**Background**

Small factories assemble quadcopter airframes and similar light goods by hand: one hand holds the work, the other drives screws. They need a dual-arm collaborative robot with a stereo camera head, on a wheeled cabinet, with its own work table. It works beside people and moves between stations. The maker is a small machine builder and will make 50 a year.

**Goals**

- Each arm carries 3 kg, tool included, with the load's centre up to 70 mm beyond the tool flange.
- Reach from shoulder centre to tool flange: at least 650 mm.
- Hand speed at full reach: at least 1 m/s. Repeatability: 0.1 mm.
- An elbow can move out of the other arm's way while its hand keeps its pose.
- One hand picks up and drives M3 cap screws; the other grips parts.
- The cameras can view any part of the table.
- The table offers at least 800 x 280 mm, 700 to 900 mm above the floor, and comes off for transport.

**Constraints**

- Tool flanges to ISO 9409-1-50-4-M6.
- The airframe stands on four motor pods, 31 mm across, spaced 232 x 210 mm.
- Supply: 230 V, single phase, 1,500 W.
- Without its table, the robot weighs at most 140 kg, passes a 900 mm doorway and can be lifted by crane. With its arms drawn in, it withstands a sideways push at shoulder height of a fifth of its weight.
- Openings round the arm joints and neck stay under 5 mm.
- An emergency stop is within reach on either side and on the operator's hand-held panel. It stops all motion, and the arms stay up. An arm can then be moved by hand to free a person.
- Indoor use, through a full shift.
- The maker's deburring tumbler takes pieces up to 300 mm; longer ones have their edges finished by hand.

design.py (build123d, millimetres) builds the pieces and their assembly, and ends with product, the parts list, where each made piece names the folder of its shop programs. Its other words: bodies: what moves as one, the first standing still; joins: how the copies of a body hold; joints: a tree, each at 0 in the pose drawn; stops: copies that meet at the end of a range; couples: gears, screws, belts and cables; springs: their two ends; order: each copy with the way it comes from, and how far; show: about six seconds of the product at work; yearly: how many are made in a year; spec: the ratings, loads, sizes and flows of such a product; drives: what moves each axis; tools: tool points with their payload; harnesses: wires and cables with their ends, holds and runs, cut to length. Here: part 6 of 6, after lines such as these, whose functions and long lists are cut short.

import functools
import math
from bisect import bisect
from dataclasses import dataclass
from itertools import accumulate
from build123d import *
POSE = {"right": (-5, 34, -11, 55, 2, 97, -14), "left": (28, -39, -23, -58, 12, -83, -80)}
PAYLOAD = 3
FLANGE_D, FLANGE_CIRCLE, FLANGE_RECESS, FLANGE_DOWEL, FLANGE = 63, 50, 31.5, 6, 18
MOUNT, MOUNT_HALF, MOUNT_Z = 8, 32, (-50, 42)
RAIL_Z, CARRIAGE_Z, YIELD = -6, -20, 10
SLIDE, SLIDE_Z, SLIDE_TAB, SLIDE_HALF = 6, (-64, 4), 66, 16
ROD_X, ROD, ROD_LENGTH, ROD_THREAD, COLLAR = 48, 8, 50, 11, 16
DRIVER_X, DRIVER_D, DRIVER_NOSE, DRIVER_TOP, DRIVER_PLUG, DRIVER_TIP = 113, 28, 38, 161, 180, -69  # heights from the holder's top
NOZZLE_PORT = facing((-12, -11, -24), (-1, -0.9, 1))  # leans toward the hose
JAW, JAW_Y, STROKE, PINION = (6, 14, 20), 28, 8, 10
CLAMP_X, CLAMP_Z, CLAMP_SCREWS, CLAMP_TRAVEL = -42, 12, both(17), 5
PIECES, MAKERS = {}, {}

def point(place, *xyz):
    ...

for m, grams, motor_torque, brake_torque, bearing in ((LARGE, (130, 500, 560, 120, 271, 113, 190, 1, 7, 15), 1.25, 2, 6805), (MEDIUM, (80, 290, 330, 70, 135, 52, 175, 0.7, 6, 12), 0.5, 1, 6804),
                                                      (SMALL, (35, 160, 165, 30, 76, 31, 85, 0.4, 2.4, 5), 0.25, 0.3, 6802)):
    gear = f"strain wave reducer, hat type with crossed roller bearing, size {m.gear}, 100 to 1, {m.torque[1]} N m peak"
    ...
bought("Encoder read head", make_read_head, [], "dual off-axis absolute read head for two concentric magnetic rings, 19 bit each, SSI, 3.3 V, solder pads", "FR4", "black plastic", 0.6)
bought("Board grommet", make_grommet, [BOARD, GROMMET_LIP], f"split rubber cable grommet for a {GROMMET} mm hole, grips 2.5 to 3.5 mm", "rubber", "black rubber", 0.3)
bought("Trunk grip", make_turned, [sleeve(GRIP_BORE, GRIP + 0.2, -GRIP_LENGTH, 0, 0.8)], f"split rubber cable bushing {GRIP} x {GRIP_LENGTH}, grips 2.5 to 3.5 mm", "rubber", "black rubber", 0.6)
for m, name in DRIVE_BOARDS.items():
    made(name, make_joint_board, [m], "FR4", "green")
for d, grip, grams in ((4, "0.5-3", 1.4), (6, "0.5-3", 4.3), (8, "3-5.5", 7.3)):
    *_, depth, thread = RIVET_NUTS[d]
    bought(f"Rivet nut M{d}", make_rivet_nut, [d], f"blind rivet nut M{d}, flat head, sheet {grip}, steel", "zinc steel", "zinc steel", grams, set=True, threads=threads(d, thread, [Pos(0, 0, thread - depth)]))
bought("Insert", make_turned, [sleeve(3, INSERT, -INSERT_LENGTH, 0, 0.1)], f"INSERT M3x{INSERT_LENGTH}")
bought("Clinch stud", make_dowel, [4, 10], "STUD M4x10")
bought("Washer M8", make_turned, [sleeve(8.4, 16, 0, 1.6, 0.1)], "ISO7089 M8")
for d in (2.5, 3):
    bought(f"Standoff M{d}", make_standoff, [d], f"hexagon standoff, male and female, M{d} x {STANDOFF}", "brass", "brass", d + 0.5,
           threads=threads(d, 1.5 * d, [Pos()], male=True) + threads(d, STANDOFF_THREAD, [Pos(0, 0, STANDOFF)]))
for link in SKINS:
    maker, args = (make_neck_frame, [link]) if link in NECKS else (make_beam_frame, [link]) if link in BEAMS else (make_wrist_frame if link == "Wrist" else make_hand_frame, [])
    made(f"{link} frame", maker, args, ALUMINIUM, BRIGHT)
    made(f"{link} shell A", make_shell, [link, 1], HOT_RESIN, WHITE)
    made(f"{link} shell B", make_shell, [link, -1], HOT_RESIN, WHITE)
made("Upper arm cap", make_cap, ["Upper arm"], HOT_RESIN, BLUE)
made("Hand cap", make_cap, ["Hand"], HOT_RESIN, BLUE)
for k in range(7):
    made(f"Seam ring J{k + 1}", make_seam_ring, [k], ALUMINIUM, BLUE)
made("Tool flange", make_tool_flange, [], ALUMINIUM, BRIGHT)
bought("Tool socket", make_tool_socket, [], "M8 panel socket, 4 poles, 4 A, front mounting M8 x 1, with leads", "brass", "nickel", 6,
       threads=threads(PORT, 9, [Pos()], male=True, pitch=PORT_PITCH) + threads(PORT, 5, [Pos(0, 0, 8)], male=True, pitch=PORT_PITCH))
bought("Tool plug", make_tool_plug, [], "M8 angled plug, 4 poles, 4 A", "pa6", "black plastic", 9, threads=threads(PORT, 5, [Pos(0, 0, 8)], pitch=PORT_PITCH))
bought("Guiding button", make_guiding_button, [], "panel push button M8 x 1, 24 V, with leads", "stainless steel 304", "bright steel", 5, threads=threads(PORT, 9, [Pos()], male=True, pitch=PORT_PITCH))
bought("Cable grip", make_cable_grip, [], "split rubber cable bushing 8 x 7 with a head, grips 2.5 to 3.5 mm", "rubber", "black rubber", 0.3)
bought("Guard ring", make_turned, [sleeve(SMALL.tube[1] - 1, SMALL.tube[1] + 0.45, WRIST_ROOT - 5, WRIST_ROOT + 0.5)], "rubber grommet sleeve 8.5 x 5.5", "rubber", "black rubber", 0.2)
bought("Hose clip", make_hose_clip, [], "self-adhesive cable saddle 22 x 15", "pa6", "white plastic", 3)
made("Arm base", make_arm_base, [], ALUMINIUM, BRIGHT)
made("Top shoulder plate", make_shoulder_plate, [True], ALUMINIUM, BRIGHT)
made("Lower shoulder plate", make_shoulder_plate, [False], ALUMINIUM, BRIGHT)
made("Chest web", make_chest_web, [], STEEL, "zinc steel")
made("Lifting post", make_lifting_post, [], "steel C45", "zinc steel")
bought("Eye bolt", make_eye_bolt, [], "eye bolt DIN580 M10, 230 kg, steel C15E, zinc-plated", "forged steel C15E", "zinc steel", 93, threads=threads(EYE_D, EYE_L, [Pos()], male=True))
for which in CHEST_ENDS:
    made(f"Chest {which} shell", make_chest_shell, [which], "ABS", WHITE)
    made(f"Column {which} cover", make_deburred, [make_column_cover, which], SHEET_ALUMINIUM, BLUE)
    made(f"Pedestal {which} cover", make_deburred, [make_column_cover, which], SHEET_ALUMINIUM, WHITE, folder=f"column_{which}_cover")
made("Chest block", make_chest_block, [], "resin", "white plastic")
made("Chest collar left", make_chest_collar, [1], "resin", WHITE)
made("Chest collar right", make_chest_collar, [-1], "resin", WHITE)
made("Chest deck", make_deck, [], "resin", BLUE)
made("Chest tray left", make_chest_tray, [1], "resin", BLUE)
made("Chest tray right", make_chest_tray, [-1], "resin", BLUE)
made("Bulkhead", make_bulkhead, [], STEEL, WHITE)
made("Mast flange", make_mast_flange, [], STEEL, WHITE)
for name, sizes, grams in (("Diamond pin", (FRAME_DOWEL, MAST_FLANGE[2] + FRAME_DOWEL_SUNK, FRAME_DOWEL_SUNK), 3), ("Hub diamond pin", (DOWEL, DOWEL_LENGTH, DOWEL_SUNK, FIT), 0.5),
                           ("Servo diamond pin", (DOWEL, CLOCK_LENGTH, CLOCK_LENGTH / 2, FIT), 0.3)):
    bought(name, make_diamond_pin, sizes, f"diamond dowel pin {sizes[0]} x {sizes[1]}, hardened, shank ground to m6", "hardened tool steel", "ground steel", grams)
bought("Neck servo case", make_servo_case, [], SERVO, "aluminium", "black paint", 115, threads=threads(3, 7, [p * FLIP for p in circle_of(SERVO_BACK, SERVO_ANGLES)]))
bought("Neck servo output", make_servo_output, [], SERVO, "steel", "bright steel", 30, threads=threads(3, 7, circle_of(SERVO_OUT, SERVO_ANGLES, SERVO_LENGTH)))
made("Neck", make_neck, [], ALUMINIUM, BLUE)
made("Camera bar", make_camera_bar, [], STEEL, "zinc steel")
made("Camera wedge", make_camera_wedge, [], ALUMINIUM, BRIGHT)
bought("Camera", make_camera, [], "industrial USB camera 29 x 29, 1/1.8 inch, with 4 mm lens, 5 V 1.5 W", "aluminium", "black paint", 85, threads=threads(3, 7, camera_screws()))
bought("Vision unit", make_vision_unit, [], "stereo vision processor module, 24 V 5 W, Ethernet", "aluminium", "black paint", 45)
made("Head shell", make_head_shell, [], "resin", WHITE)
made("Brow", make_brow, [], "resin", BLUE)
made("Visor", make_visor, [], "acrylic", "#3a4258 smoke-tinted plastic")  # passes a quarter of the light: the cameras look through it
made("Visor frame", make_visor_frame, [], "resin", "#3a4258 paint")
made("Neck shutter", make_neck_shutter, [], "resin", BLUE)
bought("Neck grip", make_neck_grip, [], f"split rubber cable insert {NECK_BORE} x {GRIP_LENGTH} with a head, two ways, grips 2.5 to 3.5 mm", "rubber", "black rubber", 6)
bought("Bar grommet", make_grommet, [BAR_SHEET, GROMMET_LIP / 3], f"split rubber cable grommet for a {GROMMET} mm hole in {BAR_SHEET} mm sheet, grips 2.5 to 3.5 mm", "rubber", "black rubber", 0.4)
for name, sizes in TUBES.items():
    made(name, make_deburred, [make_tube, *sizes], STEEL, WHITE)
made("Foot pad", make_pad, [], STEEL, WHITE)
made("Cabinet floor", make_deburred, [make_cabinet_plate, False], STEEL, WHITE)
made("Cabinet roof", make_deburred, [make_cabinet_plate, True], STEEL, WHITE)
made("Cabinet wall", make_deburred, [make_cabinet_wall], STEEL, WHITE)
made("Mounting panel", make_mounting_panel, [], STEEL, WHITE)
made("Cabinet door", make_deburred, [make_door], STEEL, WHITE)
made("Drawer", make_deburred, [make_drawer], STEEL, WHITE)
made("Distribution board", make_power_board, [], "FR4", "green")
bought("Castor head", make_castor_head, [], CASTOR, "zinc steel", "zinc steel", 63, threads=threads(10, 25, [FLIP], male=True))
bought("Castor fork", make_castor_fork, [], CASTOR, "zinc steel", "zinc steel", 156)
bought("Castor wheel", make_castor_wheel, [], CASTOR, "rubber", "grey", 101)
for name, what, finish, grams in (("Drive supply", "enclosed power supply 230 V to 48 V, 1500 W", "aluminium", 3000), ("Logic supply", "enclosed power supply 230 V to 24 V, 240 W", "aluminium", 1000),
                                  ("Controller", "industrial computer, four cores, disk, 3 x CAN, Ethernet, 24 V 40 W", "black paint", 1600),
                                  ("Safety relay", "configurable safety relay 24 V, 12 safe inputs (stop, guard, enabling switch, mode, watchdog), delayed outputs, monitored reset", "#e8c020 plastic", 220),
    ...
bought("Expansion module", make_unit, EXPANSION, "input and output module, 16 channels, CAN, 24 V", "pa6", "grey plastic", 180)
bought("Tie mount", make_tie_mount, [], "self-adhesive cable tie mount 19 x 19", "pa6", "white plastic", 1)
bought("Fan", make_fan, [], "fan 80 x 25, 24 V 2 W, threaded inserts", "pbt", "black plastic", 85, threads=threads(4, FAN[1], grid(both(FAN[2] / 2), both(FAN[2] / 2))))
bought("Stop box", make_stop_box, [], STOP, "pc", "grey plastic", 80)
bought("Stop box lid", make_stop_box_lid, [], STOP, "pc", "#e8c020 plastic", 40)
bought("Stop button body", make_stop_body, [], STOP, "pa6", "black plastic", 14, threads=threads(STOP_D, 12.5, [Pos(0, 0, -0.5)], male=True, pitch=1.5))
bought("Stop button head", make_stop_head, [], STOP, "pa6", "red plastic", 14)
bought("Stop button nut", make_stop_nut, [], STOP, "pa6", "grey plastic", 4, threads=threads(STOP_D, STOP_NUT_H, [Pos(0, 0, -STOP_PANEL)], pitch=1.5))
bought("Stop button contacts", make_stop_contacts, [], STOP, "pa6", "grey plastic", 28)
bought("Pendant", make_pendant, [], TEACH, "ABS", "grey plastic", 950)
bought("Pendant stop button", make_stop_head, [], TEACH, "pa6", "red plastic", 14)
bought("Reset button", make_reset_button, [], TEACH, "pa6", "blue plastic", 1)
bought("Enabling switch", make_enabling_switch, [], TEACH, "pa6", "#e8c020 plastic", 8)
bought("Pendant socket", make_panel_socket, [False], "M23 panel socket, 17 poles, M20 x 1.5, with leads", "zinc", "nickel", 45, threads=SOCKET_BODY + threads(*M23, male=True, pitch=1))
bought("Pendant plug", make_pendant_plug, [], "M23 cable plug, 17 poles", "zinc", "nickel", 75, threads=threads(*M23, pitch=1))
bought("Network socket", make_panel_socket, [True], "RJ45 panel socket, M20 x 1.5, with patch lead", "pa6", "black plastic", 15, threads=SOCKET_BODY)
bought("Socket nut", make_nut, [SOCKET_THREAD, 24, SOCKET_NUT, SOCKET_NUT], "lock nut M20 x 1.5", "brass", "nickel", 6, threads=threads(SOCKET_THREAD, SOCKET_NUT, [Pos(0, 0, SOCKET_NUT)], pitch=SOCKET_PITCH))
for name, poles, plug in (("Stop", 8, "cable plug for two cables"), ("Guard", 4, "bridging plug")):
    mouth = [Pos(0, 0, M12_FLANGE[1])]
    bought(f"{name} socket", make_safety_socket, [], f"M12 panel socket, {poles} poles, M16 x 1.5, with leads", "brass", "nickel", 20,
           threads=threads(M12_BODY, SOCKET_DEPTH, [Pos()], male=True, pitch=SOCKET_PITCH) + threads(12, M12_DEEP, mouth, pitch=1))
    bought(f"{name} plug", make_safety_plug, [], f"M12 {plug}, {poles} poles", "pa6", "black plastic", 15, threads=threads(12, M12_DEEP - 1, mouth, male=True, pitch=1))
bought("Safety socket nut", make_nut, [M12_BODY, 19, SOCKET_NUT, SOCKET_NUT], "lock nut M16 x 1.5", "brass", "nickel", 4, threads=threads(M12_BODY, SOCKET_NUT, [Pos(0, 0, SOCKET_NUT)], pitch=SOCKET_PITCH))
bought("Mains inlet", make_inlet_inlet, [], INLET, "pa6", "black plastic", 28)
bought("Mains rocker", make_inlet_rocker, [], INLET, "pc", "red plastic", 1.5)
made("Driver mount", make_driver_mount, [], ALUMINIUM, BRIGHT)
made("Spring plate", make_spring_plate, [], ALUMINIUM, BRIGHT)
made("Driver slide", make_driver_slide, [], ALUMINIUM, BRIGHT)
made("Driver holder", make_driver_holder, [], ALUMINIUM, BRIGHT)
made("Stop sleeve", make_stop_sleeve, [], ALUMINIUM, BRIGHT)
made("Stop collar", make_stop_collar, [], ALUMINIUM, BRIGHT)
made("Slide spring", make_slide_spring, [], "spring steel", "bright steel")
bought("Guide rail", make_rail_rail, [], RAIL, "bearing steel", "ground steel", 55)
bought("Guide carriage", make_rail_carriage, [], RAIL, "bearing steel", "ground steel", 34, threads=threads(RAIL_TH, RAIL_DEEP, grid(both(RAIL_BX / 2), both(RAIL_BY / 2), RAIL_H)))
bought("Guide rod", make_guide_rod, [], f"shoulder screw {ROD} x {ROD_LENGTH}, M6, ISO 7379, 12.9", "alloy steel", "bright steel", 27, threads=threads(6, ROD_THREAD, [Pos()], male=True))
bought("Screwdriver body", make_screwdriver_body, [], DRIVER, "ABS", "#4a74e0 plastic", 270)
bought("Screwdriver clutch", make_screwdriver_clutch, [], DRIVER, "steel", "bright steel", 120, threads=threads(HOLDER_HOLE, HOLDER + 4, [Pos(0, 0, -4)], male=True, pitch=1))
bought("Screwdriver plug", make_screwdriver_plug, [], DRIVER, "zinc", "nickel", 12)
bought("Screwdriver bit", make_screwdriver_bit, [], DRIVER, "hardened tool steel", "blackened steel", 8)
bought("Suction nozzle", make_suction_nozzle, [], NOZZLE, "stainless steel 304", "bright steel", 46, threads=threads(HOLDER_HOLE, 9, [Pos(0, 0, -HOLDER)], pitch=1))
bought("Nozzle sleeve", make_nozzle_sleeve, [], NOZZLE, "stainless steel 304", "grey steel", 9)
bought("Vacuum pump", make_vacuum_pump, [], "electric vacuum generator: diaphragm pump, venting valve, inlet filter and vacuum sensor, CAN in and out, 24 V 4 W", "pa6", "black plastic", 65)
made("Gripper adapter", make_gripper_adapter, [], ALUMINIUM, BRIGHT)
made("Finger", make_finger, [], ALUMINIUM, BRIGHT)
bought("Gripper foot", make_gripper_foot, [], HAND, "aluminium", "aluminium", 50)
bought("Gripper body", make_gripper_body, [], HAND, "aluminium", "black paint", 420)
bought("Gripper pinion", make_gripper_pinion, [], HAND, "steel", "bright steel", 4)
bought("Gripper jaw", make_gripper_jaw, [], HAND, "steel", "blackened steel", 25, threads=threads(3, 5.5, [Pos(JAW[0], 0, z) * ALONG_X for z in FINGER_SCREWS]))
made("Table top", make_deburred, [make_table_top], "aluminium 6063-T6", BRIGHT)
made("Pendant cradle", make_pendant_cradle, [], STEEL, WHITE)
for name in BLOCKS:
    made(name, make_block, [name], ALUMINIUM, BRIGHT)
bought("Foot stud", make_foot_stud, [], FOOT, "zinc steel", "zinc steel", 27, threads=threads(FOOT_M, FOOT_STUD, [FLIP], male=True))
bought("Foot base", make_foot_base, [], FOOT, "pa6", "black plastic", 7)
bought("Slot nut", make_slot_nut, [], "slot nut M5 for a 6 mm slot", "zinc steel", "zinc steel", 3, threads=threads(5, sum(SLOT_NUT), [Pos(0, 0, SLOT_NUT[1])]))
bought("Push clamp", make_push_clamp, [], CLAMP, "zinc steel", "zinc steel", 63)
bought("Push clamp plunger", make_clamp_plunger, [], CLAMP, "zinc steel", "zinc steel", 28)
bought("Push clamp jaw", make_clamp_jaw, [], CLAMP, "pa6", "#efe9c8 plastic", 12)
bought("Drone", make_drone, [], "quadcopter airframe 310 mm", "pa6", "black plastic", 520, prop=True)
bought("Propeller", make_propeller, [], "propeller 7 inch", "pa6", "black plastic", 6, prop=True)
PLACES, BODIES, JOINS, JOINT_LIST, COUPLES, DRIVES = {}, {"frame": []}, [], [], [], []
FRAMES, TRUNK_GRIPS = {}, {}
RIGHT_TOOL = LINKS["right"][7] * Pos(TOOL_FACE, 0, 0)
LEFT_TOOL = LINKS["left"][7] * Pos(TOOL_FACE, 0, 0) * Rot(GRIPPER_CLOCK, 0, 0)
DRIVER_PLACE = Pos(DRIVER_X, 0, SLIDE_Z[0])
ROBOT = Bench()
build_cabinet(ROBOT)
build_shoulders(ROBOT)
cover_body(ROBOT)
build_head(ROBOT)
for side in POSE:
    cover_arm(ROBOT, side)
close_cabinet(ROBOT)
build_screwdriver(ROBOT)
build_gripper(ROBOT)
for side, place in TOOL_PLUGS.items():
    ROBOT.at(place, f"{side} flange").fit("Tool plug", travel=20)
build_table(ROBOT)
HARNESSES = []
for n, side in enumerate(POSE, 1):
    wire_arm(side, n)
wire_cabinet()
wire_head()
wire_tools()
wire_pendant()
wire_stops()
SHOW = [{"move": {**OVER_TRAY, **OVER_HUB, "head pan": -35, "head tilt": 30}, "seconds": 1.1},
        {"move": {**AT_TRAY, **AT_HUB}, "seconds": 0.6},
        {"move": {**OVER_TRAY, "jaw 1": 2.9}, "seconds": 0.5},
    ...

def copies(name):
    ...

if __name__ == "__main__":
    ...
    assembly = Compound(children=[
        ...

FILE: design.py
        *copies("Forearm shell B"),  # Forearm shell B
        *copies("Wrist frame"),  # Wrist frame
        *copies("Wrist shell A"),  # Wrist shell A
        *copies("Wrist shell B"),  # Wrist shell B
        *copies("Hand frame"),  # Hand frame
        *copies("Hand shell A"),  # Hand shell A
        *copies("Hand shell B"),  # Hand shell B
        *copies("Upper arm cap"),  # Upper arm cap
        *copies("Hand cap"),  # Hand cap
        *copies("Seam ring J1"),  # Seam ring J1
        *copies("Seam ring J2"),  # Seam ring J2
        *copies("Seam ring J3"),  # Seam ring J3
        *copies("Seam ring J4"),  # Seam ring J4
        *copies("Seam ring J5"),  # Seam ring J5
        *copies("Seam ring J6"),  # Seam ring J6
        *copies("Seam ring J7"),  # Seam ring J7
        *copies("Tool flange"),  # Tool flange
        *copies("Tool socket"),  # Tool socket
        *copies("Tool plug"),  # Tool plug
        *copies("Guiding button"),  # Guiding button
        *copies("Cable grip"),  # Cable grip
        *copies("Guard ring"),  # Guard ring
        *copies("Hose clip"),  # Hose clip
        *copies("Arm base"),  # Arm base
        *copies("Top shoulder plate"),  # Top shoulder plate
        *copies("Lower shoulder plate"),  # Lower shoulder plate
        *copies("Chest web"),  # Chest web
        *copies("Lifting post"),  # Lifting post
        *copies("Eye bolt"),  # Eye bolt
        *copies("Chest front shell"),  # Chest front shell
        *copies("Column front cover"),  # Column front cover
        *copies("Pedestal front cover"),  # Pedestal front cover
        *copies("Chest back shell"),  # Chest back shell
        *copies("Column back cover"),  # Column back cover
        *copies("Pedestal back cover"),  # Pedestal back cover
        *copies("Chest block"),  # Chest block
        *copies("Chest collar left"),  # Chest collar left
        *copies("Chest collar right"),  # Chest collar right
        *copies("Chest deck"),  # Chest deck
        *copies("Chest tray left"),  # Chest tray left
        *copies("Chest tray right"),  # Chest tray right
        *copies("Bulkhead"),  # Bulkhead
        *copies("Mast flange"),  # Mast flange
        *copies("Diamond pin"),  # Diamond pin
        *copies("Hub diamond pin"),  # Hub diamond pin
        *copies("Servo diamond pin"),  # Servo diamond pin
        *copies("Neck servo case"),  # Neck servo case
        *copies("Neck servo output"),  # Neck servo output
        *copies("Neck"),  # Neck
        *copies("Camera bar"),  # Camera bar
        *copies("Camera wedge"),  # Camera wedge
        *copies("Camera"),  # Camera
        *copies("Vision unit"),  # Vision unit
        *copies("Head shell"),  # Head shell
        *copies("Brow"),  # Brow
        *copies("Visor"),  # Visor
        *copies("Visor frame"),  # Visor frame
        *copies("Neck shutter"),  # Neck shutter
        *copies("Neck grip"),  # Neck grip
        *copies("Bar grommet"),  # Bar grommet
        *copies("Mast"),  # Mast
        *copies("Base beam"),  # Base beam
        *copies("Table leg"),  # Table leg
        *copies("Long apron"),  # Long apron
        *copies("Short apron"),  # Short apron
        *copies("Docking rail"),  # Docking rail
        *copies("Foot pad"),  # Foot pad
        *copies("Cabinet floor"),  # Cabinet floor
        *copies("Cabinet roof"),  # Cabinet roof
        *copies("Cabinet wall"),  # Cabinet wall
        *copies("Mounting panel"),  # Mounting panel
        *copies("Cabinet door"),  # Cabinet door
        *copies("Drawer"),  # Drawer
        *copies("Distribution board"),  # Distribution board
        *copies("Castor head"),  # Castor head
        *copies("Castor fork"),  # Castor fork
        *copies("Castor wheel"),  # Castor wheel
        *copies("Drive supply"),  # Drive supply
        *copies("Logic supply"),  # Logic supply
        *copies("Controller"),  # Controller
        *copies("Safety relay"),  # Safety relay
        *copies("Contactor"),  # Contactor
        *copies("Breaker"),  # Breaker
        *copies("Brake module"),  # Brake module
        *copies("Expansion module"),  # Expansion module
        *copies("Tie mount"),  # Tie mount
        *copies("Fan"),  # Fan
        *copies("Stop box"),  # Stop box
        *copies("Stop box lid"),  # Stop box lid
        *copies("Stop button body"),  # Stop button body
        *copies("Stop button head"),  # Stop button head
        *copies("Stop button nut"),  # Stop button nut
        *copies("Stop button contacts"),  # Stop button contacts
        *copies("Pendant"),  # Pendant
        *copies("Pendant stop button"),  # Pendant stop button
        *copies("Reset button"),  # Reset button
        *copies("Enabling switch"),  # Enabling switch
        *copies("Pendant socket"),  # Pendant socket
        *copies("Pendant plug"),  # Pendant plug
        *copies("Network socket"),  # Network socket
        *copies("Socket nut"),  # Socket nut
        *copies("Stop socket"),  # Stop socket
        *copies("Stop plug"),  # Stop plug
        *copies("Guard socket"),  # Guard socket
        *copies("Guard plug"),  # Guard plug
        *copies("Safety socket nut"),  # Safety socket nut
        *copies("Mains inlet"),  # Mains inlet
        *copies("Mains rocker"),  # Mains rocker
        *copies("Driver mount"),  # Driver mount
        *copies("Spring plate"),  # Spring plate
        *copies("Driver slide"),  # Driver slide
        *copies("Driver holder"),  # Driver holder
        *copies("Stop sleeve"),  # Stop sleeve
        *copies("Stop collar"),  # Stop collar
        *copies("Slide spring"),  # Slide spring
        *copies("Guide rail"),  # Guide rail
        *copies("Guide carriage"),  # Guide carriage
        *copies("Guide rod"),  # Guide rod
        *copies("Screwdriver body"),  # Screwdriver body
        *copies("Screwdriver clutch"),  # Screwdriver clutch
        *copies("Screwdriver plug"),  # Screwdriver plug
        *copies("Screwdriver bit"),  # Screwdriver bit
        *copies("Suction nozzle"),  # Suction nozzle
        *copies("Nozzle sleeve"),  # Nozzle sleeve
        *copies("Vacuum pump"),  # Vacuum pump
        *copies("Gripper adapter"),  # Gripper adapter
        *copies("Finger"),  # Finger
        *copies("Gripper foot"),  # Gripper foot
        *copies("Gripper body"),  # Gripper body
        *copies("Gripper pinion"),  # Gripper pinion
        *copies("Gripper jaw"),  # Gripper jaw
        *copies("Table top"),  # Table top
        *copies("Pendant cradle"),  # Pendant cradle
        *copies("Clamp nest"),  # Clamp nest
        *copies("Plain nest"),  # Plain nest
        *copies("Propeller rest"),  # Propeller rest
        *copies("Screw tray"),  # Screw tray
        *copies("Foot stud"),  # Foot stud
        *copies("Foot base"),  # Foot base
        *copies("Slot nut"),  # Slot nut
        *copies("Push clamp"),  # Push clamp
        *copies("Push clamp plunger"),  # Push clamp plunger
        *copies("Push clamp jaw"),  # Push clamp jaw
        *copies("Drone"),  # Drone
        *copies("Propeller"),  # Propeller
        *copies("Nut M4"),  # Nut M4
        *copies("Dowel 6x16"),  # Dowel 6x16
        *copies("Cap screw M8x20"),  # Cap screw M8x20
        *copies("Cap screw M4x8"),  # Cap screw M4x8
        *copies("Countersunk screw M3x8"),  # Countersunk screw M3x8
        *copies("Button screw M4x10"),  # Button screw M4x10
        *copies("Cap screw M3x6"),  # Cap screw M3x6
        *copies("Cap screw M6x16"),  # Cap screw M6x16
        *copies("Cap screw M4x30"),  # Cap screw M4x30
        *copies("Cap screw M3x16"),  # Cap screw M3x16
        *copies("Dowel 3x6"),  # Dowel 3x6
        *copies("Cap screw M4x40"),  # Cap screw M4x40
        *copies("Cap screw M4x20"),  # Cap screw M4x20
        *copies("Cap screw M3x25"),  # Cap screw M3x25
        *copies("Cap screw M3x35"),  # Cap screw M3x35
        *copies("Cap screw M3x20"),  # Cap screw M3x20
        *copies("Cap screw M2.5x16"),  # Cap screw M2.5x16
        *copies("Cap screw M2.5x6"),  # Cap screw M2.5x6
        *copies("Cap screw M10x25"),  # Cap screw M10x25
        *copies("Cap screw M3x12"),  # Cap screw M3x12
        *copies("Cap screw M3x8"),  # Cap screw M3x8
        *copies("Cap screw M3x10"),  # Cap screw M3x10
        *copies("Button screw M3x8"),  # Button screw M3x8
        *copies("Button screw M4x12"),  # Button screw M4x12
        *copies("Dowel 6x12"),  # Dowel 6x12
        *copies("Countersunk screw M6x16"),  # Countersunk screw M6x16
        *copies("Countersunk screw M4x12"),  # Countersunk screw M4x12
        *copies("Nut M6"),  # Nut M6
        *copies("Cap screw M4x12"),  # Cap screw M4x12
        *copies("Nut M10"),  # Nut M10
        *copies("Countersunk screw M6x30"),  # Countersunk screw M6x30
        *copies("Cap screw M5x16"),  # Cap screw M5x16
    ])

product = {
    "name": "Dual-arm collaborative robot",
    "yearly": 50,
    "pieces": PIECES,
    "bodies": BODIES,
    "joins": JOINS,
    "joints": JOINT_LIST,
    "couples": COUPLES,
    "drives": DRIVES,
    "stops": [{"joint": "driver slide", "at": 0, "between": ["Stop collar-1", "Spring plate-1"]}, {"joint": "driver slide", "at": YIELD, "between": ["Stop sleeve-1", "Spring plate-1"]},
              *[{"joint": f"jaw {n}", "at": at, "between": [f"Gripper jaw-{n}", "Gripper body-1"]} for n in (1, 2) for at in (0, STROKE)],
              *[{"joint": f"clamp {n}", "at": at, "between": [f"Push clamp jaw-{n}", other]} for n in (1, 2) for at, other in ((0, "Drone-1"), (CLAMP_TRAVEL, f"Push clamp-{n}"))]],
    "springs": [{"copy": "Slide spring-1", "from": ["driver slide", point(RIGHT_TOOL, ROD_X, 0, SLIDE_Z[1])], "to": ["right flange", point(RIGHT_TOOL, ROD_X, 0, MOUNT_Z[1])]}],
    "tools": [{"on": FRAMES[side, 7], "at": point(place), "payload_kg": PAYLOAD} for side, place in (("right", RIGHT_TOOL), ("left", LEFT_TOOL))],
    "harnesses": HARNESSES,
    "order": ROBOT.steps,
    "show": SHOW,
    "spec": {"grams": 153000, "volts": 230, "watts": 1500,  # estimate: 120 kg of robot and 33 kg of table, fixtures and tools
             "mates": [[FRAMES[side, 7], f"PCD {FLANGE_CIRCLE}"] for side in POSE],
             "flows": [{"of": "air", "bar": 0.5, "in": point(RIGHT_TOOL * DRIVER_PLACE, 0, 0, DRIVER_TIP + 1.5), "out": point(RIGHT_TOOL * DRIVER_PLACE * NOZZLE_PORT, 0, 0, -1), "bore": 0.8}]},
}
